**Kick-off: wall plastering machine**

Our dealers supply plastering gangs of two or three. These gangs mix by machine but still lay and smooth every wall by hand. The dealers want a machine that travels up a wall laying mortar and smooths the coat on the way down. We plan 300 a year, at a works cost of €1,900. Dealers do the repairs, so wearing and electrical items must be ones they can order.

**Work**
- Each pass covers at least 900 mm of wall, with coats of 5 to 20 mm.
- It carries 50 kg of mortar and takes a 500 N push from the wall at the middle of the tool.
- It travels at 80 mm/s or faster.
- At the ceiling it changes from laying to smoothing without anyone on a ladder. Setting the tool for the next pass takes no more than 250 N by hand.
- Walls run to 3.5 m. The parts that reach that height are a follow-on kit. This project is the base machine, which must accept the kit and show its whole cycle in a dealer's yard with at least 150 mm of travel of its own.

**Site**
- The supply is 230 V single phase through a 16 A IEC 60309 connector, with a draw of 1,100 W at most. Electrics follow EN 60204-1.
- It rolls through a 900 mm doorway, parks under 1 m high and weighs no more than 150 kg.
- Ceilings may be loaded with 4 kN at any one point, no more.
- Wet mortar and grit fall on everything.

**Means**

We have laser cutting, press brakes, saws, turning, milling, welding and powder coating. Regular suppliers do castings, mouldings, forgings, spinnings, gears, hardening, plating, springs, rubber and circuit boards.

# The design

**What the wall and the mortar ask**

Fifty kilograms of mortar is 490 N, or about 28 litres. I allow 100 kg for the part that travels, so the lift carries 1.5 kN. On the way up, drag on the wall adds up to 500 N × 0.4 = 0.2 kN, which makes 1.7 kN. The 500 N push may also land at the tool's end, more than half a metre off centre.

**Two masts, braced to the ceiling**

One central mast would be lighter, but a push at the trowel's far end, 570 mm out, would twist it with 285 N m. Two masts 710 mm apart take that as 400 N more on one and 400 N less on the other.

Stiffness sets their section. At 3.5 m, braced at both ends, each mast takes 250 N at mid-height. A 60 × 80 × 3 tube bends about 1.5 mm and a 60 mm square one about 3 mm, which is too much in a 5 mm coat. A push at the trowel's end, though, puts 650 N on one mast and bends it about 4 mm; the kit's bracing must be worked out for that.

The base masts end 565 mm above the floor, which keeps the parked machine low. Each cap has two dowel holes and two M10 threads for the next section.

A pole inside each mast braces the machine. Separate screw jacks would load the two sides unequally, so one foot pump feeds both 28 mm cylinders. A pedal force of 300 N gives 33 bar, or 2 kN a pole. At a friction of 0.3 the two poles hold 1.2 kN sideways at the ceiling. The relief valve opens at 50 bar: 5.0 N/mm² × 616 mm² = 3.1 kN. At 65 bar it would be 4.0 kN, the ceiling's limit, with nothing left for the valve's scatter.

**Climbing without slipping or tilting**

Friction wheels on a wet mast, at 0.15, would need 1.7 / 0.15 = 11 kN of squeeze. A winch rope would need a top pulley and a new length for every wall height. Racks come with each mast section, so I use module 2 racks, 20 mm wide.

Two motors would need electronic matching. One motor and one 25 mm cross shaft with a 40-tooth pinion at each end keep the sides level, and cost less.

A 0.75 kW motor at 1,400 rpm through a 60:1 worm reducer gives 23.3 rpm × π × 80 mm, or just over 97 mm/s. The load needs 1.7 kN × 40 mm = 68 N m, and the reducer is rated at 130 N m. If one pinion took all 130 N m, the shaft would see 71 MPa of torsion on the 21 mm left beside its keyway. At the bearing, 54 mm off, the tooth force of 3.46 kN adds 122 MPa of bending; with the torsion there that makes 142 MPa, under half of C45's yield. A vibrated worm can creep, so a 4 N m spring brake sits on the worm's second end. The load can bring at most 68 / 60 = 1.1 N m there.

Mortar at the tray's lip and the head's own weight overhang the masts by about 240 N m. Drag at the trowel's face adds 0.2 kN × 388 mm = 78 N m, and the racks' lift, 58 mm in front of the mast centres, 1.7 kN × 58 mm = 99 N m. Four track rollers a mast, in pairs 134 mm apart, carry this at 1.6 kN a pair. Their eccentric studs set the rack mesh and take up raw tube, so the masts' faces need no machining.

**A trowel that the ceiling switches over**

An electric actuator could tilt the trowel, but it would add a drive, a sensor and a moving cable in the wettest place, and the cost aim rules it out. Instead the operator cocks the trowel 30 degrees open and a hook holds it. At the top, the ceiling presses down a sprung arm, whose crank and link pull the hook off. Two gas springs then stand the trowel upright.

The springs, of 500 N each, give 1,000 N × 71 mm = 71 N m upright, or 66 N m at 0 °C. The wall's push needs 500 N × 106 mm = 53 N m, drag on the trowel's face on the way down 200 N × 23 mm = 5 N m, and the cocking rod's weight 2 N m, which makes 60 N m. Springs of 400 N would give only 57 N m. Cocked, the lower edge lies 1 mm behind the upright face, so the down stroke presses the coat.

The cocking rod is 380 mm long and ends 352 mm behind the pivot. Pressing it straight down takes 71 N m / 0.352 m = 202 N at the start; a rod 150 mm shorter would take 71 N m / 0.207 m = 343 N. At 20 mm thick it sees 88 MPa at its weld. At 16 mm it would see 172 MPa, too near the yield of stainless 304.

Cocked, the springs give 69 N m, so the hook holds 69 N m / 99 mm = 0.7 kN. At a friction of 0.3 on its beak and post, it lets go at 700 N × 0.3 × 64 mm = 13 N m. That is 100 N in the link and 2 N m at the crank, for which the ceiling presses the arm's wheel with 6 N more than the arm's own spring asks.

The trowel is 2 mm stainless steel, 1,050 × 220 mm. Its 20 × 40 × 1.5 stiffener, taking the full push alone between ribs 848 mm apart, stays under 100 MPa.

**Getting the tray out of the ceiling's way**

A fixed tray would stop the climb early. This one hinges on a bar carried by two 250 N gas struts, and rests on two rollers. The ceiling pushes the struts down by up to 105 mm, and the tray flattens and shoves its last mortar forward. The bar carries about 300 N of mortar and under 100 N of steel. The struts, with a 50 N one at the cheek, hold up 550 N.

**Rolling in, then standing still**

Four 125 mm swivel castors carry a welded frame of 40 mm tube. Screwed feet, toggle clamps on the front tyres and locking rear castors hold it in place. For coat thickness the masts hang from the side rails on aluminium saddles, and two handwheel screws shift them 10 mm either way, 2 mm a turn.

**Steel that needs no tooling**

At 300 a year, moulds and press tools would eat the margin. Most pieces that we make are laser-cut and folded sheet or sawn tube, so bends keep an inside radius of at least the sheet's thickness. Trowel, screed bar, tray and cheek are stainless 304. The frame is S235, painted or zinc plated, and the covers are 1.2 mm DC01, which holds the mass down. Racks and pinions are toothed and are to be induction hardened, which isn't in the model yet. Castors, reducer, motor, bearings, gas springs and switches are catalogue items that a dealer can order.

**Power in a wet box**

A single-phase motor starts weakly and with a high current, so an inverter feeds a three-phase one. At its full torque the motor would put 5.1 N m × 60 × 0.6 = 184 N m through the reducer. The inverter's torque limit is therefore set to 3.6 N m, which gives the rated 130 N m. Bulkheads part the motor, inverter and controller from the wet mast bays, where the switches and sensors are sealed to IP67. The emergency stop cuts the contactor and the brake's supply without the controller. Travel ends at 180 mm by sensor, at 190 mm by a relay, and at 200 mm against a pin in each mast. The brake needs about 7 mm.

Wiring stays in the box, except for the vibrator's lead, which leaves by a rear gland with a slack loop. Two hoses run from the pump to the masts.

**Building and repairing it**

The base comes first, then the masts, hung beneath its rails and shimmed. The box is fitted with its drive and lowered over the masts. The pinions then slide into mesh, and shell, lid, arms, trowel and tray follow. The front door opens on the controller. The side doors reach the top switches and the stop pins.

**Check against the brief**

- **Pass width:** met, 965 mm for 900. The trowel is 1,050 mm wide, but its right end lies beyond the tray and overlaps the last strip.
- **Coat of 5 to 20 mm:** range met, with 20 mm of adjustment for 15. Nothing links the handwheels, so the operator must turn them alike.
- **50 kg of mortar:** the lift carries it. Whether 28 litres stay on a 970 × 273 mm tray with a cheek at one end only is to be tested.
- **500 N push:** met by the sum at the trowel's middle, and to be tested. Against 60 N m the gas springs have 71 N m at 20 °C, or 18% in hand, and 66 N m at 0 °C, or 10%, most of which their own tolerance can use up, so the supplier must first guarantee 455 N each at 20 °C. Near the trowel's top edge the same push opens it.
- **Speed:** met, 97 mm/s where 80 is asked.
- **Change-over at the ceiling:** to be tested. About 100 mm under the ceiling and the lowest 300 mm of wall stay hand work; whether the dealers accept that is still to be asked.
- **Cocking force:** met by the sum, 71 N m / 0.352 m = 202 N with the rod's end pressed straight down. The limit of 250 N leaves 24% for the springs' friction, tolerance and heat, to be measured. The rod's length has its price: the right side door opens fully only while the trowel is upright.
- **Own travel:** met, 180 mm against 150. A yard has no ceiling, so the right arm must be pressed down by hand there; the whole cycle is to be tested that way. The 3.5 m reach is to be tested with the kit.
- **Power:** the 16 A IEC 60309 inlet is fitted; the torque limit holds the motor to 3.6 N m × 147 rad/s = 530 W. With the inverter at 0.95 and the 24 V supply at 0.85, 530 W / (0.75 × 0.95) plus 55 W / 0.85 is about 810 W of the 1,100 W allowed, to be measured.
- **EN 60204-1, splash and grit:** to be tested. Plates scrape the masts and felts grease the racks.
- **Doorway:** met, 804 mm deep in a 900 mm opening, rolled through end first.
- **Parked height:** met, 861 mm at the arm wheels, under the 1 m.
- **Mass:** met by adding up the pieces, 135 kg, which leaves 15 kg for cables, hoses, oil and paint. It is to be weighed.
- **Ceiling load:** met by the sum, 3.1 kN less the cylinder's return spring. The relief valve would have to open at 65 bar instead of 50 to reach 4 kN; its setting is to be tested.
- **Spares:** met for catalogue items. We stock our own wearing pieces, such as racks, pinions and tray skirt, the control board, and bearing housings drilled for their two dowels.
- **Cost:** not costed; it must be worked out against the €1,900 before release. The single motor, the ceiling-worked trowel and the untooled sheet serve it.

design.py (build123d, millimetres) builds the pieces and their assembly, and ends with product, the parts list, where each made piece names the folder of its shop programs. Its other words: bodies: what moves as one, the first standing still; joins: how the copies of a body hold; joints: a tree, each at 0 in the pose drawn; stops: copies that meet at the end of a range; loops: pins that close a linkage; couples: gears, screws, belts and cables; followers: pushed along until they touch; rolls: how it runs on the floor; springs: their two ends; cables: drawn only; order: each copy with the way it comes from, and how far; show: about six seconds of the product at work; along: threaded on before the wire is fixed; bends: pressed aside as the other moves; carries: the load of its use; yearly: how many are made in a year; spec: the ratings, loads, sizes and flows of such a product; drives: what moves each axis; tools: tool points with their payload. Part 1 of 6:

FILE: design.py
"""Rack-climbing wall plastering machine, parked on its two base masts.

x runs along the wall, y toward it, z up; the origin lies on the floor, midway between the masts.
"""
import math

from build123d import *


SIDES = (-1, 1)  # left, right
MIDDLE = [(0, 0)]
RIGHT, LEFT, REAR, FRONT, UP, DOWN = (1, 0, 0), (-1, 0, 0), (0, 1, 0), (0, -1, 0), (0, 0, 1), (0, 0, -1)
CLEAR = {3: 3.4, 4: 4.5, 5: 5.5, 6: 6.6, 8: 9, 10: 11, 12: 13, 14: 15.5, 16: 17}  # clearance holes, ISO 273
PITCH = {3: 0.5, 4: 0.7, 5: 0.8, 6: 1, 8: 1.25, 10: 1.5, 12: 1.75, 16: 2}  # coarse threads, ISO 261
FLATS = {4: 7, 5: 8, 6: 10, 8: 13, 10: 16, 12: 18, 14: 21, 16: 24}  # hexagons, ISO 272
NUT_H = {4: 3.2, 5: 4.7, 6: 5.2, 8: 6.8, 10: 8.4, 12: 10.8, 14: 12.8}  # ISO 4032
CLINCH_HOLE = {4: 5.4, 5: 6.4, 6: 8.7}
SHOULDER = {8: (6, 11, 13, 5.5), 10: (8, 13, 16, 7), 12: (10, 16, 18, 9)}  # ISO 7379: thread, its length, head, its height
RUN, END_PLAY = 0.05, 0.2  # off the shaft of a running fit; along it
LEAD_IN = 0.5  # chamfer at the mouths of seats


def polar(radius, angle, centre=(0, 0)):
    return centre[0] + radius * math.cos(math.radians(angle)), centre[1] + radius * math.sin(math.radians(angle))


def swung(point, angle, centre=(0, 0)):
    """Where a point of a lever lies when the lever stands at an angle on its pivot."""
    return polar(point[1], angle + 90, polar(point[0], angle, centre))


def heading(a, b):
    return math.degrees(math.atan2(b[1] - a[1], b[0] - a[0]))


# ---- Base frame and castors
WHEEL_D, WHEEL_W, WHEEL_RIM, CASTOR_H, CASTOR_TRAIL = 125, 32, 100, 155, 38
CASTOR_PLATE, CASTOR_BOLTS = (100, 84), (80, 60)  # EN 12532 top plate
CASTOR_X, CASTOR_YS = 316, (-178, 215)
CASTOR_BRAKE, CASTOR_BRAKE_SWING = (-24, -24), 6  # the pedals of the rear castors lock wheel and swivel, whichever way they point
PAD_T = 8
RAIL, RAIL_WALL, REAR_RAIL_WALL, RAIL_L = 40, 2, 3, 880
RAIL_BOTTOM = CASTOR_H + PAD_T
RAIL_Z, RAIL_TOP = RAIL_BOTTOM + RAIL / 2, RAIL_BOTTOM + RAIL
FRONT_RAIL_Y, REAR_RAIL_Y = -200, CASTOR_YS[1]
RAIL_FACE = FRONT_RAIL_Y - RAIL / 2
SIDE_RAIL_X = 215
SIDE_RAIL_ENDS = (FRONT_RAIL_Y + RAIL / 2, REAR_RAIL_Y - RAIL / 2)
RAIL_CAP_T = 6
CLAMP_PAD = (36, 32, 6)
CLAMP_SCREWS, CLAMP_PIVOT, CLAMP_PLUNGER_Y = [(-13, -9), (13, -9), (-13, 9), (13, 9)], (-26, 10), -12
CLAMP_CRANK, CLAMP_START, CLAMP_SWING = 16, 30, 65  # the crank starts below level, and stops 5 degrees past dead centre
CLAMP_SHOE, CLAMP_PRESS = 24, 3  # brakes a front tyre, which trails under it once the machine has been pushed up to the wall
HANDLE_D, HANDLE_WALL, HANDLE_L, HANDLE_END, HANDLE_DISC_T = 32, 1.5, 300, 508, 6
HANDLE_TRAVEL, HANDLE_PIN_X, HANDLE_PIN_D, HANDLE_SLOT_W = 110, 335, 6, 7  # a pin through the rail keeps the slotted tube captive
WALL_STOP_X, WALL_STOP_DROP, WALL_STOP_Y, STOP_LUG_T = 395, 16, 305, 10  # wound in for transport
WALL_STOP_L = 200  # wound out and jammed by their nuts, their heads stand up to 28 beyond the trowel's face
WALL_STOP_TRAVEL = WALL_STOP_L - WALL_STOP_Y + REAR_RAIL_Y + STOP_LUG_T + NUT_H[10]  # until they are off lug and nut

# ---- Outriggers and gauge blades
LEG_X, LEG_PIVOT_Y, LEG_SLOPE, LEG_FOLD = 420, -241, 42, 90
LEG, LEG_WALL, LEG_TAIL, LEG_L, LEG_CLAMP_R = 25, 2, 12, 138, 20
LUG_T, LUG_R = 4, 30
LEG_LOCK, LUG_SLOT = 7, 8.4  # the lowered leg is pushed home into a notch, and the floor keeps it there
LEG_REACH, LEG_SCREW_L, LEG_TIP_D, LEG_TIP_L, LEG_SPIGOT = 222, 120, 20, 16, (10, 10)
WELD_NUT_H = {6: 5, 16: 13}  # DIN 929
GAUGE_T, GAUGE_PIVOT_Y, GAUGE_STEP, GAUGE_SCREWS = 12, -157, 15, [(-8, 0), (8, 0)]
GAUGE_X = RAIL_L / 2 + RAIL_CAP_T + GAUGE_T / 2
KNUCKLE_D, KNUCKLE_L, FINGER, FINGER_SPLAY, FINGER_SWING = 14, 24.4, (112, 22, 4), 20, (-3, 119)
GAUGE_STOP = 14  # a pin behind the knuckle

# ---- Foot pump: 3.6 cm3 a stroke lifts both poles 3 mm; 300 N on the pedal gives 33 bar, or 2 kN a pole
PUMP_X, PUMP_Y, PUMP_Z = (100, 166), (-203, -88), (106, RAIL_BOTTOM - 5)
PUMP_BRACKET_X, PUMP_BRACKET_T, PUMP_BRACKET_LOW = (98, 194), 5, 102
PUMP_BOLTS = [(112, 122), (147, 122)]
PLUNGER, PLUNGER_D, BARREL_TOP, PLUNGER_HEAD_Z, PLUNGER_PIN_Z = (148, -155), 16, 205, 264, 276
PEDAL_X, PEDAL_T, PEDAL_PIVOT, PEDAL_TIP, PEDAL_SWING = 172, 6, (-102, 125), (-270, 102), 20
PEDAL_PAD, PUMP_LINK_T = (78, 24, 8), 5
RELEASE = (-180, 135)

# ---- Wall offset
OFFSET_X, OFFSET_TRAVEL, OFFSET_THREAD, OFFSET_JOURNAL = 250, 10, 16, 12
OFFSET_PLAY, OFFSET_HOLE = 0.2, 19  # in its bush and through the rail, so that the screw lines up with its saddle
OFFSET_SCREW_L, OFFSET_THREAD_L, OFFSET_JOURNAL_L, OFFSET_PIN = 197, 40, 34, 21
OFFSET_STOP_D, OFFSET_STOP_L = 8, 45
BOSS_D, BOSS_L, THRUST_DISC = 30, 10, (56, 3)
HANDWHEEL_D, HANDWHEEL_HUB = 82, (24, 22)
SADDLE_X, SADDLE_L, SADDLE_ROOF, SADDLE_PLAY = (-36, 62), 100, 10, 1.5  # from the side rail's middle; the play at its sides takes raw tube and the welded frame's scatter
SADDLE_SHIM, PAD_PLAY = 1.3, 0.3  # shims of 0.6 to 1.9 set each pad close under its painted rail, so that the saddle can't rock
SADDLE_PAD_Z = RAIL_BOTTOM - PAD_PLAY
SADDLE_Z = SADDLE_PAD_Z + SADDLE_SHIM
SADDLE_H = RAIL_TOP + SADDLE_ROOF - SADDLE_Z
SADDLE_NUT = (OFFSET_X - SIDE_RAIL_X, RAIL_Z - SADDLE_Z)
SADDLE_SCREWS, SADDLE_TAP_DEPTH = [(x, y) for x in (-28, 54) for y in (-41, 41)], 42
SADDLE_TAPS = (-SADDLE_L / 2, SADDLE_L / 2 - SADDLE_TAP_DEPTH)

# ---- Masts and jacks
MAST_X, MAST_W, MAST_D, MAST_WALL, MAST_LOW, MAST_TOP, MAST_CAP_T = 355, 60, 80, 3, 111, 557, 8
MAST_END = MAST_TOP + MAST_CAP_T
SECTION_DOWELS, SECTION_BOLTS = [(-18, -26), (18, 26)], [(18, -26), (-18, 26)]  # in the cap: 8 H7 and M10 locate the next section and draw it down
BEAM = (60, 40, 2)
POLE_D, POLE_BORE, POLE_LOW, POLE_TOP = 40, 30, 404, 591
POLE_GROOVES, POLE_GROOVE_W, POLE_GROOVE_D = (7, 14, 21), 3, 37  # below its top
JACK_D, JACK_LOW, JACK_TOP, JACK_PIN_Z, JACK_PORT_Z, RAM_D, JACK_STROKE, POLE_PIN = 38, 170, 390, 185, 228, 25, 100, 14
PORT_D, PORT_PITCH, PORT_DEPTH, PORT_FACE, ADAPTOR_L = 9.7, 0.907, 10, JACK_D / 2 - 2, 42  # G1/8, ISO 1179; the adaptor's hexagon lies outside the mast
FOOT_D, FOOT_H, FOOT_NECK, FOOT_LIFT = 75, 118, 40, 22
FOOT_RISE = MAST_LOW - MAST_CAP_T - WELD_NUT_H[16] - FOOT_LIFT - FOOT_NECK  # until its hexagon meets the nut
MODULE, PINION_TEETH, BACKLASH = 2, 40, 0.15
TOOTH_PITCH, FLANK = math.pi * MODULE, math.radians(20)  # ISO 53
RACK, RACK_X, RACK_GAPS = 20, 340, range(-8, 42)  # tooth gaps, counted from the parked pinion
RACK_ENDS = (RACK_GAPS[0] * TOOTH_PITCH, RACK_GAPS[-1] * TOOTH_PITCH)  # in mid gap, so that the next section's rack keeps the pitch
RACK_SCREWS = (280, 406, 532)

# ---- Drive box
BOX_W, BOX_FRONT, BOX_REAR, BOX_Z, LID_Z = 900, -235, 255, 247, 450
BOX = Vector(0, 0, BOX_Z)  # origin of the box's own pieces
SKIN, LID_RIM, POST_W = 1.2, 24, 32
WALL_X, WALL_Y, WALL_TOP = 440, -221, LID_Z - SKIN  # the recessed faces
FLOOR_T, FLOOR_RIM, REAR_T, BULKHEAD_T = 2, 32, 2.5, 1
FLOOR_TOP = BOX_Z + FLOOR_T
GASKET_T, GASKET_W, REAR_TOP = 1.5, 9, WALL_TOP - 1  # foam, squeezed by a third under the doors and the lid's rear edge
SHELL_SCREWS = [(-187, 268), (150, 268)]
WINDOW_X, WINDOW_TOP, HOOD_BACK, HOOD_T = (113, 193), 365, -118, 2
HOOD_SCREWS = [(98, 264), (208, 264)]
LID_SCREWS = [(x, 237) for x in (-369, 0, 369)]
LID_SLOT, LID_SLOT_Y = (36, 11), -150
DOOR_DEPTH, DOOR_GAP, DOOR_LAP = 14, 1, 12
FRONT_DOOR, FRONT_DOOR_AT = (320, 148), (-262, 350)  # width, height; hinge edge, middle height
SIDE_DOOR, SIDE_DOOR_AT = (245, 134), (55, 357)
HINGE_D, HINGE_L, HINGE_OFF, HINGE_SPREAD, LATCH_IN = 11, 20, 7, 44, 42
BUTTON_HOLE, BUTTON_PITCH, BUTTON_FIRST, BUTTON_RISE = 22.3, 39, 65, 26  # IEC 60947-5-1 D22
BUTTONS = [(BUTTON_FIRST + k * BUTTON_PITCH, BUTTON_RISE) for k in range(5)]
INLET, INLET_SCREWS, INLET_LEAD = (299, 352), [(x, y) for x in (-30, 30) for y in (4, 36)], (-14, 28)
INLET_FLANGE, INLET_TILT, INLET_REACH = (-20, 38), 25, 40  # the mouth leans out, so that the connector passes the handwheel and the clamp
MAST_PLATE_X, MAST_PLATE_Y, MAST_PLATE_T = (292, 449), 70, 6
MAST_PLATE_SCREWS = [(x, y) for x in (304, 428) for y in (-58, 58)]
GREASER_Y, GREASER_R, GREASER_H, GREASER_RIM, GREASER_BACK = -88, 40, 30, 56, 16
GREASER_SCREWS, FELT_T = [(-49, 8), (49, 8)], 10
STOP_ROD, STOP_ROD_D, STOP_ROD_DROP = (289, -190), 12, 10
CAP_D, CAP_H, CAP_THREAD, TIP_H = 33, 42, 18, 20
COLLAR_D, COLLAR_H, COLLAR_TOP = 35, 12, 350

# ---- Lift drive: 1400 rpm / 60 on an 80 mm pinion gives 97 mm/s
PINION_R = MODULE * PINION_TEETH / 2
SHAFT_Y, SHAFT_Z, SHAFT_D = -MAST_D / 2 - RACK + MODULE - PINION_R, 303, 25
SHAFT_END = RACK_X + RACK / 2
KEY_W, KEY_H, KEY_SEAT, KEY_TOP = 8, 7, 4, 15.8  # DIN 6885 for a 25 shaft
PINION_HUB, PINION_L, PINION_KEY_L, WHEEL_KEY_L = 45, 34, 25, 50
REDUCER_X, RATIO, WORM_RISE, REDUCER_FOOT, REDUCER_FLANGE, REDUCER_BOLTS = 30, 60, 63, 72, 95, (85, 100)  # size 63
MOTOR_D, MOTOR_L, MOTOR_FLANGE, MOTOR_SPIGOT, MOTOR_PCD, MOTOR_SHAFT = 156, 237, 120, 80, 100, 19  # IEC 80 B14
BRAKE_D, BRAKE_L, BRAKE_PCD, BRAKE_BORE = 87, 42.3, 72, 14
BED_W, BED_L, BED_T = 126, 178, 3
FLOOR_RIB = (4, 27)
PLATE_T, BEARING_PLATE_X, ROLLER_PLATE_X, ROLLER_PLATE_Y, STRAP_T = 6, 264, 393, 85, 5  # inner faces
STAY_W, STAY_LOW, STAY_TIP = 17, 274, (308, 348)  # the roller plate's two bars to the rear wall
BEARING_BOLTS, BEARING_HOLE, BEARING_FLANGE, BEARING_GRUB = 99, 16, 14, 31  # UCFL205, for M14
BEARING_WASHER, BEARING_DOWELS = (28, 15, 2.5), [(-33, 17), (33, 17)]  # two pins keep each housing from slipping
ROLLER_D, ROLLER_ZS = 40, (221, 355)
ROLLERS = [(s * (MAST_D / 2 + ROLLER_D / 2 + RUN), z) for z in ROLLER_ZS for s in SIDES]
ROLLER_THROW, ROLLER_SHIM, FLANGE_PLAY = 1.5, 1.5, 0.5  # eccentric studs: the front ones set the mesh, the rear ones take up the tube; shims of 0 to 3 set the flanges
ROLLER_STUDS = [(y, z - ROLLER_THROW) for y, z in ROLLERS]
LIFT = 200  # all that the base masts allow; the plug-on sections, which take it to about 3000, and the top frame are left off
LIFT_STOP, LIFT_STOP_D, LIFT_STOP_HEAD, LIFT_STOP_SLOT = (-26, 420), 10, (14, 16), 18  # a pin through each mast, reached by the side door and moved to the topmost section
STOPPING, CLIMB_LIMIT, FINAL_LIMIT = 7, LIFT - 20, LIFT - 10  # the brake closes in 30 ms and stops the rotor in 75
MAST_SENSORS, SENSOR_GAP, SENSOR_L = [(2, MAST_END - CLIMB_LIMIT), (24, MAST_END - FINAL_LIMIT)], 2.5, 30  # left and right; each trips as it passes its mast's end
CROSS_TUBE, CROSS_TUBE_Y = (30, 30, 1.5), 185
BUFFER = (SIDE_RAIL_X, 21)
SWITCH, SWITCH_HOLES, SWITCH_FREE, SWITCH_STROKE, SWITCH_TIP = (20, 55, 30), (24, 46), 16, 14, 8  # it trips after 1.5
LOW_PRESS = 9  # trips 7.5 above the landing buffers
TOP_PRESS, TOP_SWITCH_Z = 11, 429  # trips with the arm 31 degrees down: after the hook has let go, and 24 before the hopper's struts close
SLIDER_SCREWS, SLIDER_SET = [(6, 406), (30, 406)], 6  # the top switch is set through the side door

# ---- Electrics
PANEL_X, PANEL_Y, PANEL_TOP, PANEL_T, PANEL_FEET = (-252, -48), -33, 395, 2, [(-230, -13), (-60, -13)]
PANEL_WINDOWS, PANEL_WINDOW_Z = [(-218, -153), (-132, -68)], (264, 296)
DIN_Z, DIN_L, DIN_SCREWS = 372, 200, (-219, -101)
TERMINALS_X, SUPPLY_X, CONTACTOR_X, BREAKER_X = -237, -179, -124, -78
CASE, CASE_AT, CASE_WALL, CASE_LID_H = (200, 100, 50), (-143, -165), 3, 20  # the board's sealed case, just behind the front door
CASE_SCREWS, CASE_FEET, CASE_ENTRY_ZS = (186, 86), [(-40, 0), (40, 0)], (25, 33)
BOARD, BOARD_HOLES, BOARD_STAND = (150, 90, 1.6), (140, 80), 9
PLUGS = {"door": (50, 33), "supply": (28, 33), "contactor": (-4, 33), "vibrator": (-20, 18), "brake": (-58, 33), "inverter": (20, -33), "left mast": (-40, -33), "right mast": (39, -33),
         "right bottom": (66, 14), "right top": (66, -10), "left bottom": (-66, 6), "left top": (-66, -18)}  # on the board
LEAD_DS = {**dict.fromkeys(PLUGS, 4), "door": 6, "supply": 5, "vibrator": 6.5, "brake": 5, "inverter": 5}
ENTRIES = {name: (x, CASE_ENTRY_ZS[name not in ("contactor", "left bottom", "right bottom")]) for name, (x, _) in PLUGS.items()}
INVERTER, INVERTER_AT, INVERTER_HOLES, INVERTER_STAND = (72, 142, 118), (-212, 98), (56, 130), 10
GLAND_AT = (CASE_AT[0] + PLUGS["vibrator"][0], 330)
FLOOR_EARTH, SHELL_EARTH, LID_EARTH, DOOR_EARTH = (-254, -203), (-320, 380), (-234, -150), (30, -18)

# ---- Trip arms
ARM_X, ARM_PIVOT, ARM_RISE, ARM_L, ARM_D, ARM_WALL = 420, (3, 475), 41, 465, 20, 2.5
HUB, HUB_NOSE, HUB_PIN, ARM_SHAFT = 25, 24, 8, 12
ARM_BLOCK, ARM_BLOCK_SCREW = (44, 37, 12), 15.5
BUSH_D, BUSH_FLANGE = 18, (24, 3)  # ISO 2795 for a 12 shaft
ARM_BLOCK_IN = HUB / 2 + END_PLAY + BUSH_FLANGE[1]
ARM_BLOCK_OUT = ARM_BLOCK_IN + ARM_BLOCK[2]
TAIL_L, TAIL_W, TAIL_T, ARM_ANCHOR = 65, 18, 6, (-125, 414)
LOOP_AT, LOOP_DROP, LOOP_WIRE, PEG_AT = 150, 50, 3, 405
PEG_SEAT = math.sqrt((ARM_D / 2 - ARM_WALL) ** 2 - 2.4 ** 2)  # where the tip of an M6 screw bears in the tube
ARM_PAD, ARM_PAD_TILT, ARM_PAD_SHIFT, ARM_PAD_HOLES = (46, 60, 4), 10, 8, (37, 48)
ARM_WHEEL_D, ARM_WHEEL_W, ARM_AXLE_H = 52, 22, 50

# ---- Trowel and its latch
FACE_Y, TROWEL_X, TROWEL_Z, TROWEL_T = 388, (-480, 570), (300, 520), 2
TROWEL_PIVOT, TROWEL_OPEN = (365, 304), 30  # cocked, the lower edge draws back 1 mm, which the upright face then presses in
SHELF_W, SHELF_X, SHELF_SLOT = 60, (-450, 470), 13  # the top edge is folded back to the tray's lip, with a slot for each of the tray's posts
TROWEL = Vector(0, *TROWEL_PIVOT)  # origin of the head's pieces
TROWEL_BACK = FACE_Y - TROWEL_T
STIFFENER, STIFFENER_Z, STIFFENER_LEFT = (20, 40, 1.5), 460, -440
LOW_STIFFENER, LOW_STIFFENER_Z, LOW_STIFFENER_END = (20, 20, 1.5), 315, 370
WING_X, WING_T, WING_RIM = 475, 3, 30
WING_NOTCH = 12  # lets a key reach the right pivot screw
WING_STUDS = [(x, z) for x in (498, 548) for z in (325, 410, 495)]
COCKING_D, COCKING_L, COCKING_AT, COCKING_RISE = 20, 380, (380, 462), 15  # 202 N straight down on its end cocks the trowel
HEAD_ARM_X, HEAD_T = 430, 6
HEAD_BOLTS = [(408, 275), (408, 380)]
RIB_X = HEAD_ARM_X - BUSH_FLANGE[1] - END_PLAY  # outer face
# Two gas springs of 500 N give 71 N m upright, against 60 from 500 N at mid-face, drag and the cocking rod, and 69 N m cocked, against 32 from a full wedge of mortar
TROWEL_SPRING_X, TROWEL_SPRING_LOW, TROWEL_SPRING_HIGH = 410, (300, 333), (357, 494)
TROWEL_SPRING_L, TROWEL_SPRING_STROKE, TROWEL_SPRING_SPARE, TROWEL_STOP_D = math.dist(TROWEL_SPRING_LOW, TROWEL_SPRING_HIGH), 40, 2, 18
VIBRATOR_Z, VIBRATOR_HOLES, VIBRATOR_PAD = 385, (50, 80), (76, 100, 8)
VIBRATOR_FOOT, LOCK_WASHER_T = 6.5, 2
SCREED_Z, SCREED_T, SCREED_RIM, SCREED_ARM_Z, SCREED_BOLTS = (200, 265), 2.5, 28, 227, (282, 322)
SCREED_Y = FACE_Y - 1  # in line with the cocked trowel's edge
HOOK_PIVOT, HOOK_X, HOOK_T, HOOK_SEAT, POST_D = (278, 358), 482, 8, 18, 25
CATCH, CATCH_D = (-12, 124), 10  # from the trowel's pivot
CATCH_UP, CATCH_COCKED = swung(CATCH, 0, TROWEL_PIVOT), swung(CATCH, TROWEL_OPEN, TROWEL_PIVOT)
SET_ROD_X, SET_ROD_L = 500, 150
SET_BUFFER, CATCH_PAD = (18, 10, 20), (22, 70, 10)  # the gas springs damp the closing and the ribs' tails end it, so the catch takes no blow
CRANK_X, CRANK_T, CRANK_R, CRANK_ANGLE = 492, 6, 22, 70
CRANK_PIN = polar(CRANK_R, CRANK_ANGLE, ARM_PIVOT)
LINK_X, LINK_L, LINK_SLOPE, SLEEVE_D, SLEEVE_L, SLEEVE_START = 503, 252, -1, 16, 110, 46
HOOK_PIN = polar(LINK_L, LINK_SLOPE, CRANK_PIN)

# ---- Hopper
STRUT_X, STRUT_Y, STRUT_LOW, STRUT_D, SHROUD_D, SHROUD_Z, PIN_TOP = 475, 118, 186, 28, 32, (395, 621), 704
HOPPER_DROP, HOPPER_FLIP = 105, 75
STRUT_GUIDE_L = 110  # the rod's bearing inside the cylinder; the loaded tray's 17 N m puts 150 N on it
BRACKET_T, BRACKET_X, BRACKET_BOLTS = 5, 445, [(416, 107), (416, 131)]
GUIDE_Z, GUIDE_T, GUIDE_SCREWS = 412, 2, [(-30, -20), (30, -20)]
BAR_D, BAR_WALL, BAR_Z, BAR_END = 20, 2, 655, 492
TRAY_SLOPE, TRAY_OVER, TRAY_FRONT, TRAY_L, TRAY_LIP, TRAY_X, TRAY_NOTCH = 36, 16, 26, 247, 28, 485, (463, 45)
TRAY_T, TRAY_RIB_X, TRAY_RIB_T, TRAY_BUSH_D = 1.5, 461.5, 3, 23
TRAY_TUBE, TRAY_TUBE_AT = (10, 15, 1.5), 208  # carries the tray's ends, which overhang the rollers
SKIRT_X, SKIRT_T, SKIRT_DROP, SKIRT_STRIP = (-482, 472), 5, 42, (910, 14, 2)  # hangs from the tube and seals on the cocked trowel's top edge
SKIRT_SCREWS = [(x, 0) for x in range(-435, 436, 174)]
TRAY_POST_X, TRAY_ROLLER, TRAY_ROLLER_AT = 165, (24, 17), 185
TRAY_ROLLER_YZ = swung((TRAY_ROLLER_AT, TRAY_OVER - TRAY_ROLLER[0] / 2), -TRAY_SLOPE, (STRUT_Y, BAR_Z))
REAR_BEAM, REAR_BEAM_Z, REAR_BEAM_END, REAR_BEAM_BOLTS = (30, 30, 4), 424, 390, (-330, -100, 130, 330)
CHEEK_T, CHEEK_Y, CHEEK_Z, CHEEK_KNEE = 3, (90, 392), (270, 682), (274, 504)
CHEEK_WASHER = (30, 6.4, 1.5)
CHEEK_STRUT_X, CHEEK_STRUT_LOW, CHEEK_STRUT_HIGH = -469, (153, 213), (266, 529)
CHEEK_STRUT_L = math.dist(CHEEK_STRUT_LOW, CHEEK_STRUT_HIGH)

# ---- Springs: wire, outside diameter, active coils, free length
PUMP_SPRING = (4, 45, 5, 78)
ARM_SPRING, ARM_SPRING_TENSION = (2.2, 22, 25, 77), 15  # close wound, with an initial tension in N


# ======== Sketches and features that many pieces share

def side(x=0, origin=Vector()):
    """Sketch plane across the machine: y to the right, z up, facing +x."""
    return Plane(Vector(x, 0, 0) - origin, REAR, RIGHT)


def front(y=0, origin=Vector()):
    """Sketch plane along the wall: x to the right, z up, facing the operator."""
    return Plane(Vector(0, y, 0) - origin, RIGHT, FRONT)


def level(z=0, origin=Vector()):
    return Plane(Vector(0, 0, z) - origin, RIGHT, UP)


def grid(size, centre=(0, 0)):
    return [(centre[0] + i * size[0] / 2, centre[1] + k * size[1] / 2) for i in SIDES for k in SIDES]


def both(points):
    return [(s * u, v) for s in SIDES for u, v in points]


def outline(plane, *corners):
    """A polygon; a third number rounds that corner."""
    with BuildSketch(plane) as shape:
        Polygon(*[corner[:2] for corner in corners], align=None)
        for u, v, *radius in corners:
            if radius:
                fillet(shape.vertices().sort_by_distance((u, v, 0))[0], radius[0])
    return shape.sketch


def patch(plane, us, vs, *radius):
    """A rectangle between two pairs of limits."""
    return outline(plane, *[(us[i], vs[k], *radius) for i, k in ((0, 0), (1, 0), (1, 1), (0, 1))])


def span(size, middle=0):
    return middle - size / 2, middle + size / 2


def discs(plane, centres, d):
    with BuildSketch(plane) as shape:
        with Locations(*centres):
            Circle(d / 2)
    return shape.sketch


def slots(plane, centres, length, width, angle=0):
    with BuildSketch(plane) as shape:
        with Locations(*centres):
            SlotOverall(length, width, rotation=angle)
    return shape.sketch


def hexagon(plane, flats):
    with BuildSketch(plane) as shape:
        RegularPolygon(flats / 2, 6, major_radius=False)
    return shape.sketch


def hollow_section(plane, w, h, wall):
    """Cold-formed tube, EN 10219."""
    with BuildSketch(plane) as shape:
        RectangleRounded(w, h, 2 * wall)
        RectangleRounded(w - 2 * wall, h - 2 * wall, wall, mode=Mode.SUBTRACT)
    return shape.sketch


def folded(plane, t, *path):
    """Section of a folded sheet. The metal lies to the left of the path; the inside radius is one thickness, or 1.25 from 3 mm."""
    inside = t if t < 3 else 1.25 * t
    ways = [heading(a, b) for a, b in zip(path, path[1:])]
    near, far = [path[0]], [polar(t, ways[0] + 90, path[0])]
    for corner, before, after in zip(path[1:], ways, ways[1:]):
        turn = (after - before + 180) % 360 - 180
        near.append((*corner, inside + t * (turn > 0)))
        far.append((*polar(t / math.cos(math.radians(turn / 2)), before + turn / 2 + 90, corner), inside + t * (turn < 0)))
    return outline(plane, *near, path[-1], polar(t, ways[-1] + 90, path[-1]), *far[::-1])


def cut(sketch, depth):
    """Sinks a sketch into the piece that is being built."""
    extrude(sketch, amount=-depth, mode=Mode.SUBTRACT)


def holes(plane, centres, d, depth):
    cut(discs(plane, centres, d), depth)


def seats(plane, centres, d, depth):
    """Through holes that something fits into, with a lead-in at both mouths."""
    r, mouth = d / 2, d / 2 + LEAD_IN
    for centre in centres:
        origin = plane.from_local_coords(centre)
        section = Plane(origin, plane.x_dir, plane.y_dir)
        revolve(outline(section, (0, 0), (mouth, 0), (r, LEAD_IN), (r, depth - LEAD_IN), (mouth, depth), (0, depth)), Axis(origin, plane.z_dir), mode=Mode.SUBTRACT)


def boss(plane, d, length, centre=(0, 0)):
    extrude(discs(plane, [centre], d), amount=length)


def turned(*profile, mode=Mode.ADD):
    """Revolves a profile of (diameter, z) about z."""
    revolve(outline(Plane.XZ, *[(d / 2, *rest) for d, *rest in profile]), Axis.Z, mode=mode)


def ring(d, bore, length, edge=0.5):
    """A turned ring on z = 0 with its outer edges broken."""
    turned((bore, 0), (d - 2 * edge, 0), (d, edge), (d, length - edge), (d - 2 * edge, length), (bore, length))


def fitted_ring(d, bore, length, edge=0.5):
    ring(d, 0, length, edge)
    seats(level(length), MIDDLE, bore, length)


# ======== Base

def make_front_rail():
    with BuildPart() as rail:
        extrude(hollow_section(side(), RAIL, RAIL, RAIL_WALL), amount=RAIL_L / 2, both=True)
        holes(front(-RAIL / 2), both([(OFFSET_X, 0)]), OFFSET_HOLE, RAIL)
        holes(level(RAIL_WALL - RAIL / 2), both(grid(CASTOR_BOLTS, (CASTOR_X, CASTOR_YS[0] - FRONT_RAIL_Y))[::2]), CLEAR[10], RAIL_WALL)  # over the castors' screws
    return rail.part


def make_clamp_pad():
    with BuildPart() as pad:
        extrude(patch(front(), span(CLAMP_PAD[0]), span(CLAMP_PAD[1]), 3), amount=-CLAMP_PAD[2])
        holes(front(), CLAMP_SCREWS, 4, CLAMP_PAD[2])
    return pad.part


def make_rear_rail():
    with BuildPart() as rail:
        extrude(hollow_section(side(), RAIL, RAIL, REAR_RAIL_WALL), amount=RAIL_L / 2, both=True)
        holes(front(-RAIL / 2), both([(HANDLE_PIN_X, 0)]), HANDLE_PIN_D, RAIL)
    return rail.part


OFFSET_STOPS = [(0, s * (SADDLE_L / 2 + OFFSET_TRAVEL + OFFSET_STOP_D / 2)) for s in SIDES]  # two pins through both walls


def make_side_rail():
    with BuildPart() as rail:
        extrude(hollow_section(front(SIDE_RAIL_ENDS[1]), RAIL, RAIL, RAIL_WALL), amount=SIDE_RAIL_ENDS[1] - SIDE_RAIL_ENDS[0])
        holes(level(RAIL / 2), OFFSET_STOPS, OFFSET_STOP_D, RAIL)
    return rail.part


def make_rail_cap():
    with BuildPart() as cap:
        extrude(patch(level(), span(RAIL), span(RAIL), 2 * RAIL_WALL), amount=RAIL_CAP_T)
        holes(level(RAIL_CAP_T), GAUGE_SCREWS, 6, RAIL_CAP_T)
    return cap.part


def make_castor_pad():
    with BuildPart() as pad:
        extrude(patch(level(), span(CASTOR_PLATE[0] + 4), span(CASTOR_PLATE[1]), 6), amount=PAD_T)
        holes(level(PAD_T), grid(CASTOR_BOLTS), 8, PAD_T)
        holes(level(PAD_T), MIDDLE, 56, PAD_T)  # room for the king pin's head
    return pad.part


def make_stop_lug():
    with BuildPart() as lug:
        extrude(outline(front(STOP_LUG_T / 2), (-15, 0), (-15, -31, 10), (15, -31, 10), (15, 0)), amount=STOP_LUG_T)
        holes(front(-STOP_LUG_T / 2), [(0, -WALL_STOP_DROP)], 10, STOP_LUG_T)
    return lug.part


def make_screw_boss():
    with BuildPart() as seat:
        fitted_ring(BOSS_D, OFFSET_JOURNAL + 2, BOSS_L)
    return seat.part


def make_leg_lug():
    """One cheek of an outrigger's fork. Drawn out of the notch, the leg swings between the ends of the curved slot."""
    back, (y, z) = RAIL_FACE - LEG_PIVOT_Y, polar(-LEG_LOCK, LEG_SLOPE)
    with BuildPart() as lug:
        with BuildSketch(side(-LUG_T / 2)):
            with BuildLine():
                CenterArc((y, z), LUG_R, 90, 180)
                Polyline((y, z - LUG_R), (back, -14), (back, 14), (y, z + LUG_R))
            make_face()
            with BuildLine(mode=Mode.PRIVATE):
                track = CenterArc((y, z), LEG_CLAMP_R, 180 + LEG_SLOPE - LEG_FOLD, LEG_FOLD)
            SlotArc(track, LUG_SLOT, mode=Mode.SUBTRACT)
            with Locations(*[polar(-reach - LEG_LOCK / 2, LEG_SLOPE) for reach in (0, LEG_CLAMP_R)]):
                SlotOverall(LEG_LOCK + LUG_SLOT, LUG_SLOT, rotation=LEG_SLOPE, mode=Mode.SUBTRACT)
        extrude(amount=LUG_T)
    return lug.part


def make_leg():
    with BuildPart() as leg:
        extrude(hollow_section(front(LEG_TAIL), LEG, LEG, LEG_WALL), amount=LEG_TAIL + LEG_L)
        holes(side(LEG / 2), [(0, 0), (-LEG_CLAMP_R, 0)], 8.2, LEG)
    return leg.part


def make_leg_grip():
    knee = (-65, LEG / 2)
    tip = polar(75, 174, knee)
    with BuildPart() as grip:
        extrude(folded(side(), 2, polar(20, 150, tip), tip, knee, (-32, LEG / 2)), amount=11, both=True)
    return grip.part


def make_leg_screw():
    d, length = LEG_SPIGOT[0] + 0.04, LEG_SPIGOT[1]  # pressed into the tip
    with BuildPart() as screw:
        turned((0, -length), (d - 1, -length), (d, 1 - length), (d, 0), (15, 0), (16, 0.5), (16, LEG_SCREW_L - 1.5), (13, LEG_SCREW_L), (0, LEG_SCREW_L))
    return screw.part


def make_leg_tip():
    """Knurled, to turn the screw by."""
    with BuildPart() as tip:
        fitted_ring(LEG_TIP_D, LEG_SPIGOT[0], LEG_TIP_L, 1.5)
    return tip.part


def make_gauge_block():
    pivot, step = GAUGE_PIVOT_Y - FRONT_RAIL_Y, GAUGE_STEP - RAIL / 2
    with BuildPart() as block:
        extrude(outline(side(), (-RAIL / 2, -RAIL / 2, 3), (pivot + GAUGE_STOP + 5, -RAIL / 2, 3), (pivot + GAUGE_STOP + 5, step), (pivot - 10, step), (pivot - 10, RAIL / 2, 3), (-RAIL / 2, RAIL / 2, 3)), amount=GAUGE_T / 2, both=True)
        holes(side(GAUGE_T / 2), GAUGE_SCREWS, CLEAR[6], GAUGE_T)
        holes(level(step), [(0, pivot)], 6, GAUGE_STEP)
        holes(level(step), [(0, pivot + GAUGE_STOP)], 4, GAUGE_STEP)
    return block.part


def make_gauge_knuckle():
    with BuildPart() as knuckle:
        fitted_ring(KNUCKLE_D, 8, KNUCKLE_L)
    return knuckle.part


def make_gauge_finger():
    """Swings out to line the machine up with the last strip."""
    length, height, t = FINGER
    with BuildPart() as finger:
        extrude(outline(front(t / 2), (0, 0), (length, 0, 2), (length, height, 2), (0, height)), amount=t)
    return finger.part


HANDLE_SLOT_Z, HANDLE_SLOT_L = HANDLE_PIN_X - HANDLE_END - HANDLE_TRAVEL / 2, HANDLE_TRAVEL + HANDLE_PIN_D


def make_handle_tube():
    with BuildPart() as tube:
        boss(level(), HANDLE_D, -HANDLE_L)
        holes(level(), MIDDLE, HANDLE_D - 2 * HANDLE_WALL, HANDLE_L)
        cut(slots(front(-HANDLE_D / 2), [(0, HANDLE_SLOT_Z)], HANDLE_SLOT_L, HANDLE_SLOT_W, 90), HANDLE_D)
    return tube.part


def make_handle_disc():
    with BuildPart() as disc:
        boss(level(), HANDLE_D - 1, HANDLE_DISC_T)
        holes(level(HANDLE_DISC_T), MIDDLE, 6, HANDLE_DISC_T)
    return disc.part


PUMP = Vector(*PLUNGER, PEDAL_PIVOT[1])  # origin of the pump's pieces


def make_pump_bracket():
    face = PUMP_Y[0] - PUMP_BRACKET_T
    with BuildPart() as bracket:
        extrude(folded(side(PUMP_BRACKET_X[0], PUMP), PUMP_BRACKET_T, (face + 33, RAIL_BOTTOM), (face, RAIL_BOTTOM), (face, PUMP_BRACKET_LOW)), amount=PUMP_BRACKET_X[1] - PUMP_BRACKET_X[0])
        holes(front(face, PUMP), PUMP_BOLTS, CLEAR[8], PUMP_BRACKET_T)
    return bracket.part


def make_pedal_lever():
    """Its neck rests against the bracket's lower edge."""
    (y, z), (tip, top) = PEDAL_PIVOT, PEDAL_TIP
    with BuildPart() as lever:
        extrude(outline(side(PEDAL_X, PUMP), (y + 13, z + 13, 10), (PLUNGER[1] - 12, z + 13, 10), (PUMP_Y[0] + 10, top, 6), (tip - 9, top), (tip - 9, top - 12, 4), (PUMP_Y[0] + 10, top - 22, 20), (y + 13, z - 13, 10)), amount=PEDAL_T)
        seats(side(PEDAL_X + PEDAL_T, PUMP), [PEDAL_PIVOT], 10, PEDAL_T)
        holes(side(PEDAL_X + PEDAL_T, PUMP), [(PLUNGER[1], z)], 6, PEDAL_T)
    return lever.part


def make_pedal_pad():
    with BuildPart() as pad:
        extrude(slots(level(), MIDDLE, *PEDAL_PAD[:2]), amount=PEDAL_PAD[2])
    return pad.part


def make_pump_link():
    length = PLUNGER_PIN_Z - PEDAL_PIVOT[1]
    with BuildPart() as link:
        extrude(slots(side(), [(0, length / 2)], length + 20, 20, 90), amount=PUMP_LINK_T)
        seats(side(PUMP_LINK_T), [(0, 0), (0, length)], 8, PUMP_LINK_T)
    return link.part


def make_offset_screw():
    """Its shoulder, at z = 0, bears on the back of the boss."""
    journal, d = OFFSET_JOURNAL - OFFSET_PLAY, OFFSET_THREAD
    with BuildPart() as screw:
        turned((0, -OFFSET_SCREW_L), (d - 3, -OFFSET_SCREW_L), (d, 1.5 - OFFSET_SCREW_L), (d, 0), (journal, 0), (journal, OFFSET_JOURNAL_L - 0.5), (journal - 1, OFFSET_JOURNAL_L), (0, OFFSET_JOURNAL_L))
        holes(side(d / 2), [(0, OFFSET_PIN)], 4, d)
    return screw.part


def make_thrust_disc():
    with BuildPart() as disc:
        boss(level(), *THRUST_DISC)
        holes(level(THRUST_DISC[1]), MIDDLE, OFFSET_JOURNAL + 0.3, THRUST_DISC[1])
    return disc.part


# ======== Masts

def make_saddle():
    """Rides on a side rail, and is the nut of the offset screw."""
    with BuildPart() as saddle:
        extrude(patch(level(), SADDLE_X, span(SADDLE_L)), amount=SADDLE_H)
        cut(patch(front(-SADDLE_L / 2), span(RAIL + 2 * SADDLE_PLAY), (0, SADDLE_H - SADDLE_ROOF)), SADDLE_L)
        holes(level(SADDLE_H), SADDLE_SCREWS, CLEAR[6], SADDLE_H)
        for y in SADDLE_TAPS:  # tapped from both ends, so that it suits both sides
            holes(front(y), [SADDLE_NUT], OFFSET_THREAD, SADDLE_TAP_DEPTH)
        holes(front(-SADDLE_L / 2), [SADDLE_NUT], OFFSET_THREAD - PITCH[OFFSET_THREAD], SADDLE_L)
    return saddle.part


def make_saddle_pad():
    with BuildPart() as pad:
        extrude(patch(level(), (SADDLE_X[0] - 2, SADDLE_X[1] + 2), span(SADDLE_L + 2), 4), amount=-PAD_T)
        holes(level(), SADDLE_SCREWS, 6, PAD_T)
        holes(level(), [(sum(SADDLE_X) / 2, 0)], 44, PAD_T)  # for a ring weld
    return pad.part


def make_mast_beam():
    with BuildPart() as beam:
        extrude(hollow_section(side(), *BEAM), amount=MAST_X - MAST_W / 2, both=True)
        holes(level(BEAM[2] - BEAM[1] / 2), both([(MAST_X - MAST_W, 0)]), 9, BEAM[2])  # drains for the zinc bath
    return beam.part


MAST = Vector(0, 0, MAST_LOW)


def make_right_mast():
    rack = [(RACK_X - MAST_X, z) for z in RACK_SCREWS]
    with BuildPart() as mast:
        extrude(hollow_section(level(), MAST_W, MAST_D, MAST_WALL), amount=MAST_TOP - MAST_LOW)
        holes(front(-MAST_D / 2, MAST), rack, CLEAR[6], MAST_WALL)
        holes(front(MAST_D / 2 - MAST_WALL, MAST), rack, 11, MAST_WALL)  # the rack's screws go in here
        holes(front(-MAST_D / 2, MAST), [(0, JACK_PIN_Z)], 12, MAST_D)
        holes(side(MAST_WALL - MAST_W / 2, MAST), [(0, JACK_PORT_Z)], 18, MAST_WALL)  # for the jack's adaptor
        holes(side(MAST_W / 2, MAST), [LIFT_STOP], LIFT_STOP_D, MAST_W)
    return mast.part


def make_left_mast():
    with BuildPart() as mast:
        add(make_right_mast())
        mirror(about=Plane.YZ, mode=Mode.REPLACE)
    return mast.part


def make_mast_cap():
    """Flush with the tube, and its weld dressed, so that the rollers run over it."""
    with BuildPart() as cap:
        extrude(patch(level(), span(MAST_W), span(MAST_D), 2 * MAST_WALL), amount=MAST_CAP_T)
        holes(level(MAST_CAP_T), MIDDLE, POLE_D + 0.4, MAST_CAP_T)
        seats(level(MAST_CAP_T), SECTION_DOWELS, 8, MAST_CAP_T)
        holes(level(MAST_CAP_T), SECTION_BOLTS, 10, MAST_CAP_T)
    return cap.part


def make_mast_sole():
    with BuildPart() as sole:
        extrude(patch(level(), span(MAST_W - MAST_WALL), span(MAST_D - MAST_WALL), 1.5 * MAST_WALL), amount=MAST_CAP_T)
        holes(level(MAST_CAP_T), MIDDLE, CLEAR[16], MAST_CAP_T)
    return sole.part


def make_inner_pole():
    """The jack pushes it up under the pole of the next mast section."""
    length = POLE_TOP - POLE_LOW
    with BuildPart() as pole:
        ring(POLE_D, POLE_BORE, length, 1)
        for below in POLE_GROOVES:
            revolve(patch(Plane.XZ, (POLE_GROOVE_D / 2, POLE_D), (length - below, length - below + POLE_GROOVE_W)), Axis.Z, mode=Mode.SUBTRACT)
        holes(side(POLE_D / 2), [(0, POLE_PIN)], 6, POLE_D)
    return pole.part


def make_rack():
    """Its back lies on y = 0, and z = 0 is the middle of the gap that faces the parked pinion."""
    low, high = RACK_ENDS
    mouth, root = TOOTH_PITCH / 4 + MODULE * math.tan(FLANK), TOOTH_PITCH / 4 - 1.25 * MODULE * math.tan(FLANK)
    with BuildPart() as rack:
        extrude(patch(level(low), span(RACK), (-RACK, 0)), amount=high - low)
        with BuildSketch(side()):
            with Locations(*[(-RACK, k * TOOTH_PITCH) for k in RACK_GAPS]):
                Polygon((0, mouth), (0, -mouth), (2.25 * MODULE, -root), (2.25 * MODULE, root), align=None)
        extrude(amount=RACK, both=True, mode=Mode.SUBTRACT)
        holes(front(-12.5), [(0, z - SHAFT_Z) for z in RACK_SCREWS], 6, 12.5)
    return rack.part


# ======== Chassis and lift drive

FLOOR_X, FLOOR_FRONT, FLOOR_REAR = WALL_X - SKIN, WALL_Y + SKIN, BOX_REAR - REAR_T
STRAP_Z = WALL_TOP - STRAP_T


def tail_reach(z):
    """How far from the arm's pivot the edge of its tail swings at a height."""
    lean = math.radians(ARM_RISE / 2)
    return (ARM_PIVOT[1] - z) * math.tan(lean) + TAIL_W / 2 / math.cos(lean)


TOP_SWITCH = (ARM_PIVOT[0] + tail_reach(TOP_SWITCH_Z - SWITCH_TIP / 2) + SWITCH_FREE - TOP_PRESS, TOP_SWITCH_Z)  # the face that its plunger leaves
LOW_SWITCH = (STOP_ROD[1] + (STOP_ROD_D + SWITCH[0]) / 2 + 1, COLLAR_TOP + SWITCH_FREE - LOW_PRESS)


def make_floor():
    rim, top = BOX_Z + FLOOR_RIM, level(FLOOR_TOP, BOX)
    with BuildPart() as floor:
        extrude(folded(front(FLOOR_REAR, BOX), FLOOR_T, (-FLOOR_X, rim), (-FLOOR_X, BOX_Z), (FLOOR_X, BOX_Z), (FLOOR_X, rim)), amount=FLOOR_REAR - FLOOR_FRONT - 2)
        for s in SIDES:
            cut(mast_opening(top, 3, MAST_D / 2 + RACK + 3, s), FLOOR_T)
            cut(patch(top, (s * (ROLLER_PLATE_X - 0.3), s * (ROLLER_PLATE_X + PLATE_T)), span(2 * ROLLER_PLATE_Y + 0.4)), FLOOR_T)
            cut(patch(top, (s * (MAST_X - MAST_W / 2 - 9), s * (ROLLER_PLATE_X + 2 * PLATE_T)), span(LIFT_STOP_SLOT, LIFT_STOP[0])), FLOOR_T)
        cut(patch(top, WINDOW_X, (BOX_FRONT, HOOD_BACK)), FLOOR_T)
        cut(patch(top, span(BED_W - 2 * BED_T, REDUCER_X), span(BED_L - 6, SHAFT_Y), 3), FLOOR_T)
        holes(top, both([STOP_ROD]), STOP_ROD_D + 0.6, FLOOR_T)
        holes(top, both(BRACKET_BOLTS), CLEAR[8], FLOOR_T)
        holes(top, both([BUFFER]), CLINCH_HOLE[6], FLOOR_T)
        holes(top, PANEL_FEET, CLINCH_HOLE[5], FLOOR_T)
        holes(top, grid(INVERTER_HOLES, INVERTER_AT), CLINCH_HOLE[4], FLOOR_T)
        holes(top, [swung(at, 0, CASE_AT) for at in CASE_FEET], CLEAR[4], FLOOR_T)
        holes(side(FLOOR_X, BOX), SHELL_SCREWS, CLINCH_HOLE[6], 2 * FLOOR_X)
    return floor.part


def make_rear_wall():
    """It faces the mortar and has no vents: the box's 1.4 m2 of sheet give off the drive's mean loss of 110 W at 15 K."""
    inside = front(FLOOR_REAR, BOX)
    with BuildPart() as wall:
        extrude(folded(side(0, BOX), REAR_T, (BOX_REAR, BOX_Z), (BOX_REAR, REAR_TOP), (BOX_REAR - 28, REAR_TOP)), amount=FLOOR_X, both=True)
        holes(level(REAR_TOP, BOX), LID_SCREWS, CLINCH_HOLE[6], REAR_T)
        holes(inside, both(HEAD_BOLTS) + [(x, REAR_BEAM_Z) for x in REAR_BEAM_BOLTS], CLEAR[8], REAR_T)
        holes(inside, [GLAND_AT], 16, REAR_T)
    return wall.part


def make_cross_tube():
    with BuildPart() as tube:
        extrude(hollow_section(side(), *CROSS_TUBE), amount=WALL_X - 20, both=True)
    return tube.part


def make_floor_rib():
    """Two of them lead the reducer's torque from its bed to the cross tube."""
    (t, height), nose, tail = FLOOR_RIB, SHAFT_Y - BED_L / 2, CROSS_TUBE_Y - CROSS_TUBE[0] / 2
    with BuildPart() as rib:
        extrude(outline(side(), (nose, 0), (tail, 0), (tail, height), (nose, height, 10)), amount=t / 2, both=True)
    return rib.part


def make_reducer_bed():
    """A pan under the floor; it drains at its corners."""
    depth = BOX_Z - SHAFT_Z + REDUCER_FOOT
    with BuildPart() as bed:
        for plane, width, length in ((front(), BED_W, BED_L), (side(), BED_L, BED_W)):
            extrude(folded(plane, BED_T, (-width / 2, depth), (-width / 2, -BED_T), (width / 2, -BED_T), (width / 2, depth)), amount=length / 2 - 2.5 * BED_T, both=True)
        holes(level(), grid(REDUCER_BOLTS), CLEAR[8], BED_T)
    return bed.part


def make_roller_plate():
    """Two bars run back from it to the rear wall, and lead the head's load to the rollers. The foot of its long slot meets the lift's stop pin."""
    y, low, face = ROLLER_PLATE_Y, ROLLER_ZS[0] - 26, side(PLATE_T / 2, BOX)
    ear, (under, over) = ARM_ANCHOR[0] - 12, span(24, ARM_ANCHOR[1])
    stay = [(y, STAY_LOW, 4), *[(FLOOR_REAR, z) for z in STAY_TIP], (y, STRAP_Z)]
    with BuildPart() as plate:
        extrude(outline(face, (-y, low, 10), (y, low, 10), *stay, (-y, STRAP_Z), (-y, over, 4), (ear, over, 10), (ear, under, 10), (-y, under, 6)), amount=-PLATE_T)
        cut(outline(face, (y, STAY_LOW + STAY_W, 6), (FLOOR_REAR, sum(STAY_TIP) / 2, 6), (y, STRAP_Z - STAY_W, 6)), PLATE_T)
        seats(face, ROLLER_STUDS, 12, PLATE_T)
        holes(face, [ARM_ANCHOR], 6, PLATE_T)
        holes(face, SLIDER_SCREWS, 5, PLATE_T)
        holes(face, MAST_SENSORS, 12.4, PLATE_T)
        cut(patch(face, span(LIFT_STOP_SLOT, LIFT_STOP[0]), (LIFT_STOP[1] - LIFT_STOP_HEAD[0] / 2 - LIFT, LIFT_STOP[1] + LIFT_STOP_HEAD[0]), 5), PLATE_T)
        cut(outline(face, (LIFT_STOP[0], FLOOR_TOP + 14), (40, FLOOR_TOP + 14, 15), (40, ROLLER_ZS[1] - 5, 15), (LIFT_STOP[0], ROLLER_ZS[1] - 5)), PLATE_T)
    return plate.part


SLIDER = Vector(0, *SLIDER_SCREWS[0])


def make_switch_slider():
    """Carries a top switch; its slots set the height at which the climb ends."""
    (y, z), face, end = SLIDER_SCREWS[0], side(PLATE_T / 2, SLIDER), round(TOP_SWITCH[0] + SWITCH[1])
    with BuildPart() as slider:
        extrude(outline(face, (y - 12, z - 9, 5), (y + 44, z - 9, 5), (end, TOP_SWITCH_Z - 10, 5), (end, TOP_SWITCH_Z + 9, 5), (y + 44, TOP_SWITCH_Z + 9, 5), (y + 34, z + 9, 5), (y - 12, z + 9, 5)), amount=-PLATE_T)
        cut(slots(face, SLIDER_SCREWS, CLEAR[5] + SLIDER_SET, CLEAR[5]), PLATE_T)
        holes(face, [(TOP_SWITCH[0] + d, TOP_SWITCH_Z) for d in SWITCH_HOLES], 4, PLATE_T)
    return slider.part

def make_bearing_plate():
    nose, face = LOW_SWITCH[0] - 11, side(PLATE_T / 2, BOX)
    with BuildPart() as plate:
        extrude(outline(face, (nose, FLOOR_TOP), (ROLLER_PLATE_Y, FLOOR_TOP), (ROLLER_PLATE_Y, STRAP_Z), (-ROLLER_PLATE_Y, STRAP_Z), (-ROLLER_PLATE_Y, 420, 4), (nose, 420, 6)), amount=-PLATE_T)
        holes(face, [(SHAFT_Y, SHAFT_Z)], 40, PLATE_T)
        holes(face, [(y, SHAFT_Z) for y in span(BEARING_BOLTS, SHAFT_Y)], CLEAR[14], PLATE_T)
        holes(face, [(SHAFT_Y + y, SHAFT_Z - drop) for y, drop in BEARING_DOWELS], 5, PLATE_T)
        holes(face, [(LOW_SWITCH[0], LOW_SWITCH[1] + d) for d in SWITCH_HOLES], 4, PLATE_T)
        cut(outline(face, (-12, 272, 12), (65, 272, 12), (65, 422, 12), (-60, 422, 12), (-90, 398, 12), (-145, 398, 12), (-145, 346, 12), (-12, 346, 12)), PLATE_T)
    return plate.part


LEAD_WAYS = [(LOW_SWITCH[0], 438), (125, TOP_SWITCH_Z), (142, 424)]  # to the bottom switch, the top switch and the mast sensor
MAINS_WAY = (-208, INLET[1] + INLET_LEAD[1])


def make_bulkhead():
    """Parts the dry bay, which holds the motor and the electrics, from a mast's wet one."""
    nose, top, face = FLOOR_FRONT + 0.5, WALL_TOP - 0.5, side(BULKHEAD_T / 2, BOX)
    with BuildPart() as sheet:
        extrude(outline(face, (nose, FLOOR_TOP), (FLOOR_REAR, FLOOR_TOP), (FLOOR_REAR, STRAP_Z, 3), (BOX_REAR - 29, STRAP_Z), (BOX_REAR - 29, top), (nose, top)), amount=-BULKHEAD_T)
        cut(patch(face, span(2 * ROLLER_PLATE_Y + 3), (STRAP_Z, top)), BULKHEAD_T)
        cut(patch(face, span(CROSS_TUBE[0] + 1, CROSS_TUBE_Y), (FLOOR_TOP, FLOOR_TOP + CROSS_TUBE[1] + 0.5)), BULKHEAD_T)
        cut(patch(face, span(BEARING_BOLTS + 44, SHAFT_Y), span(50, SHAFT_Z), 10), BULKHEAD_T)  # the bearing plate covers it
        holes(face, LEAD_WAYS, 8, BULKHEAD_T)
        holes(face, [MAINS_WAY], 16, BULKHEAD_T)
    return sheet.part


def mast_opening(plane, play, reach, s=1):
    """Round the mast and the rack on side s."""
    (x0, x1), y, rack = span(s * (MAST_W + 2 * play), s * MAST_X), MAST_D / 2 + play, span(s * (RACK + 2 * play), s * RACK_X)
    return outline(plane, (x0, -y), (rack[0], -y), (rack[0], -reach), (rack[1], -reach), (rack[1], -y), (x1, -y), (x1, y), (x0, y))


ON_MAST = Vector(MAST_X, 0, 0)


def make_top_strap():
    """Ties a roller plate to its bearing plate, and takes the screws of the mast plate and the greaser."""
    top = level(STRAP_T / 2, ON_MAST)
    with BuildPart() as strap:
        extrude(patch(top, (BEARING_PLATE_X - 6, FLOOR_X - 0.5), span(2 * ROLLER_PLATE_Y + 2), 4), amount=-STRAP_T)
        cut(mast_opening(top, 3, MAST_D / 2 + RACK + 3), STRAP_T)
        cut(patch(top, span(10, ARM_X), span(48, ARM_PIVOT[0]), 3), STRAP_T)
        cut(patch(top, (BEARING_PLATE_X + 12, MAST_X - MAST_W / 2 - 15), span(88), 10), STRAP_T)
        holes(top, MAST_PLATE_SCREWS, 5, STRAP_T)
        holes(top, [(RACK_X + x, GREASER_Y + y) for x, y in GREASER_SCREWS], 5, STRAP_T)
    return strap.part


HOOD = Vector(sum(WINDOW_X) / 2, FLOOR_FRONT, FLOOR_TOP)
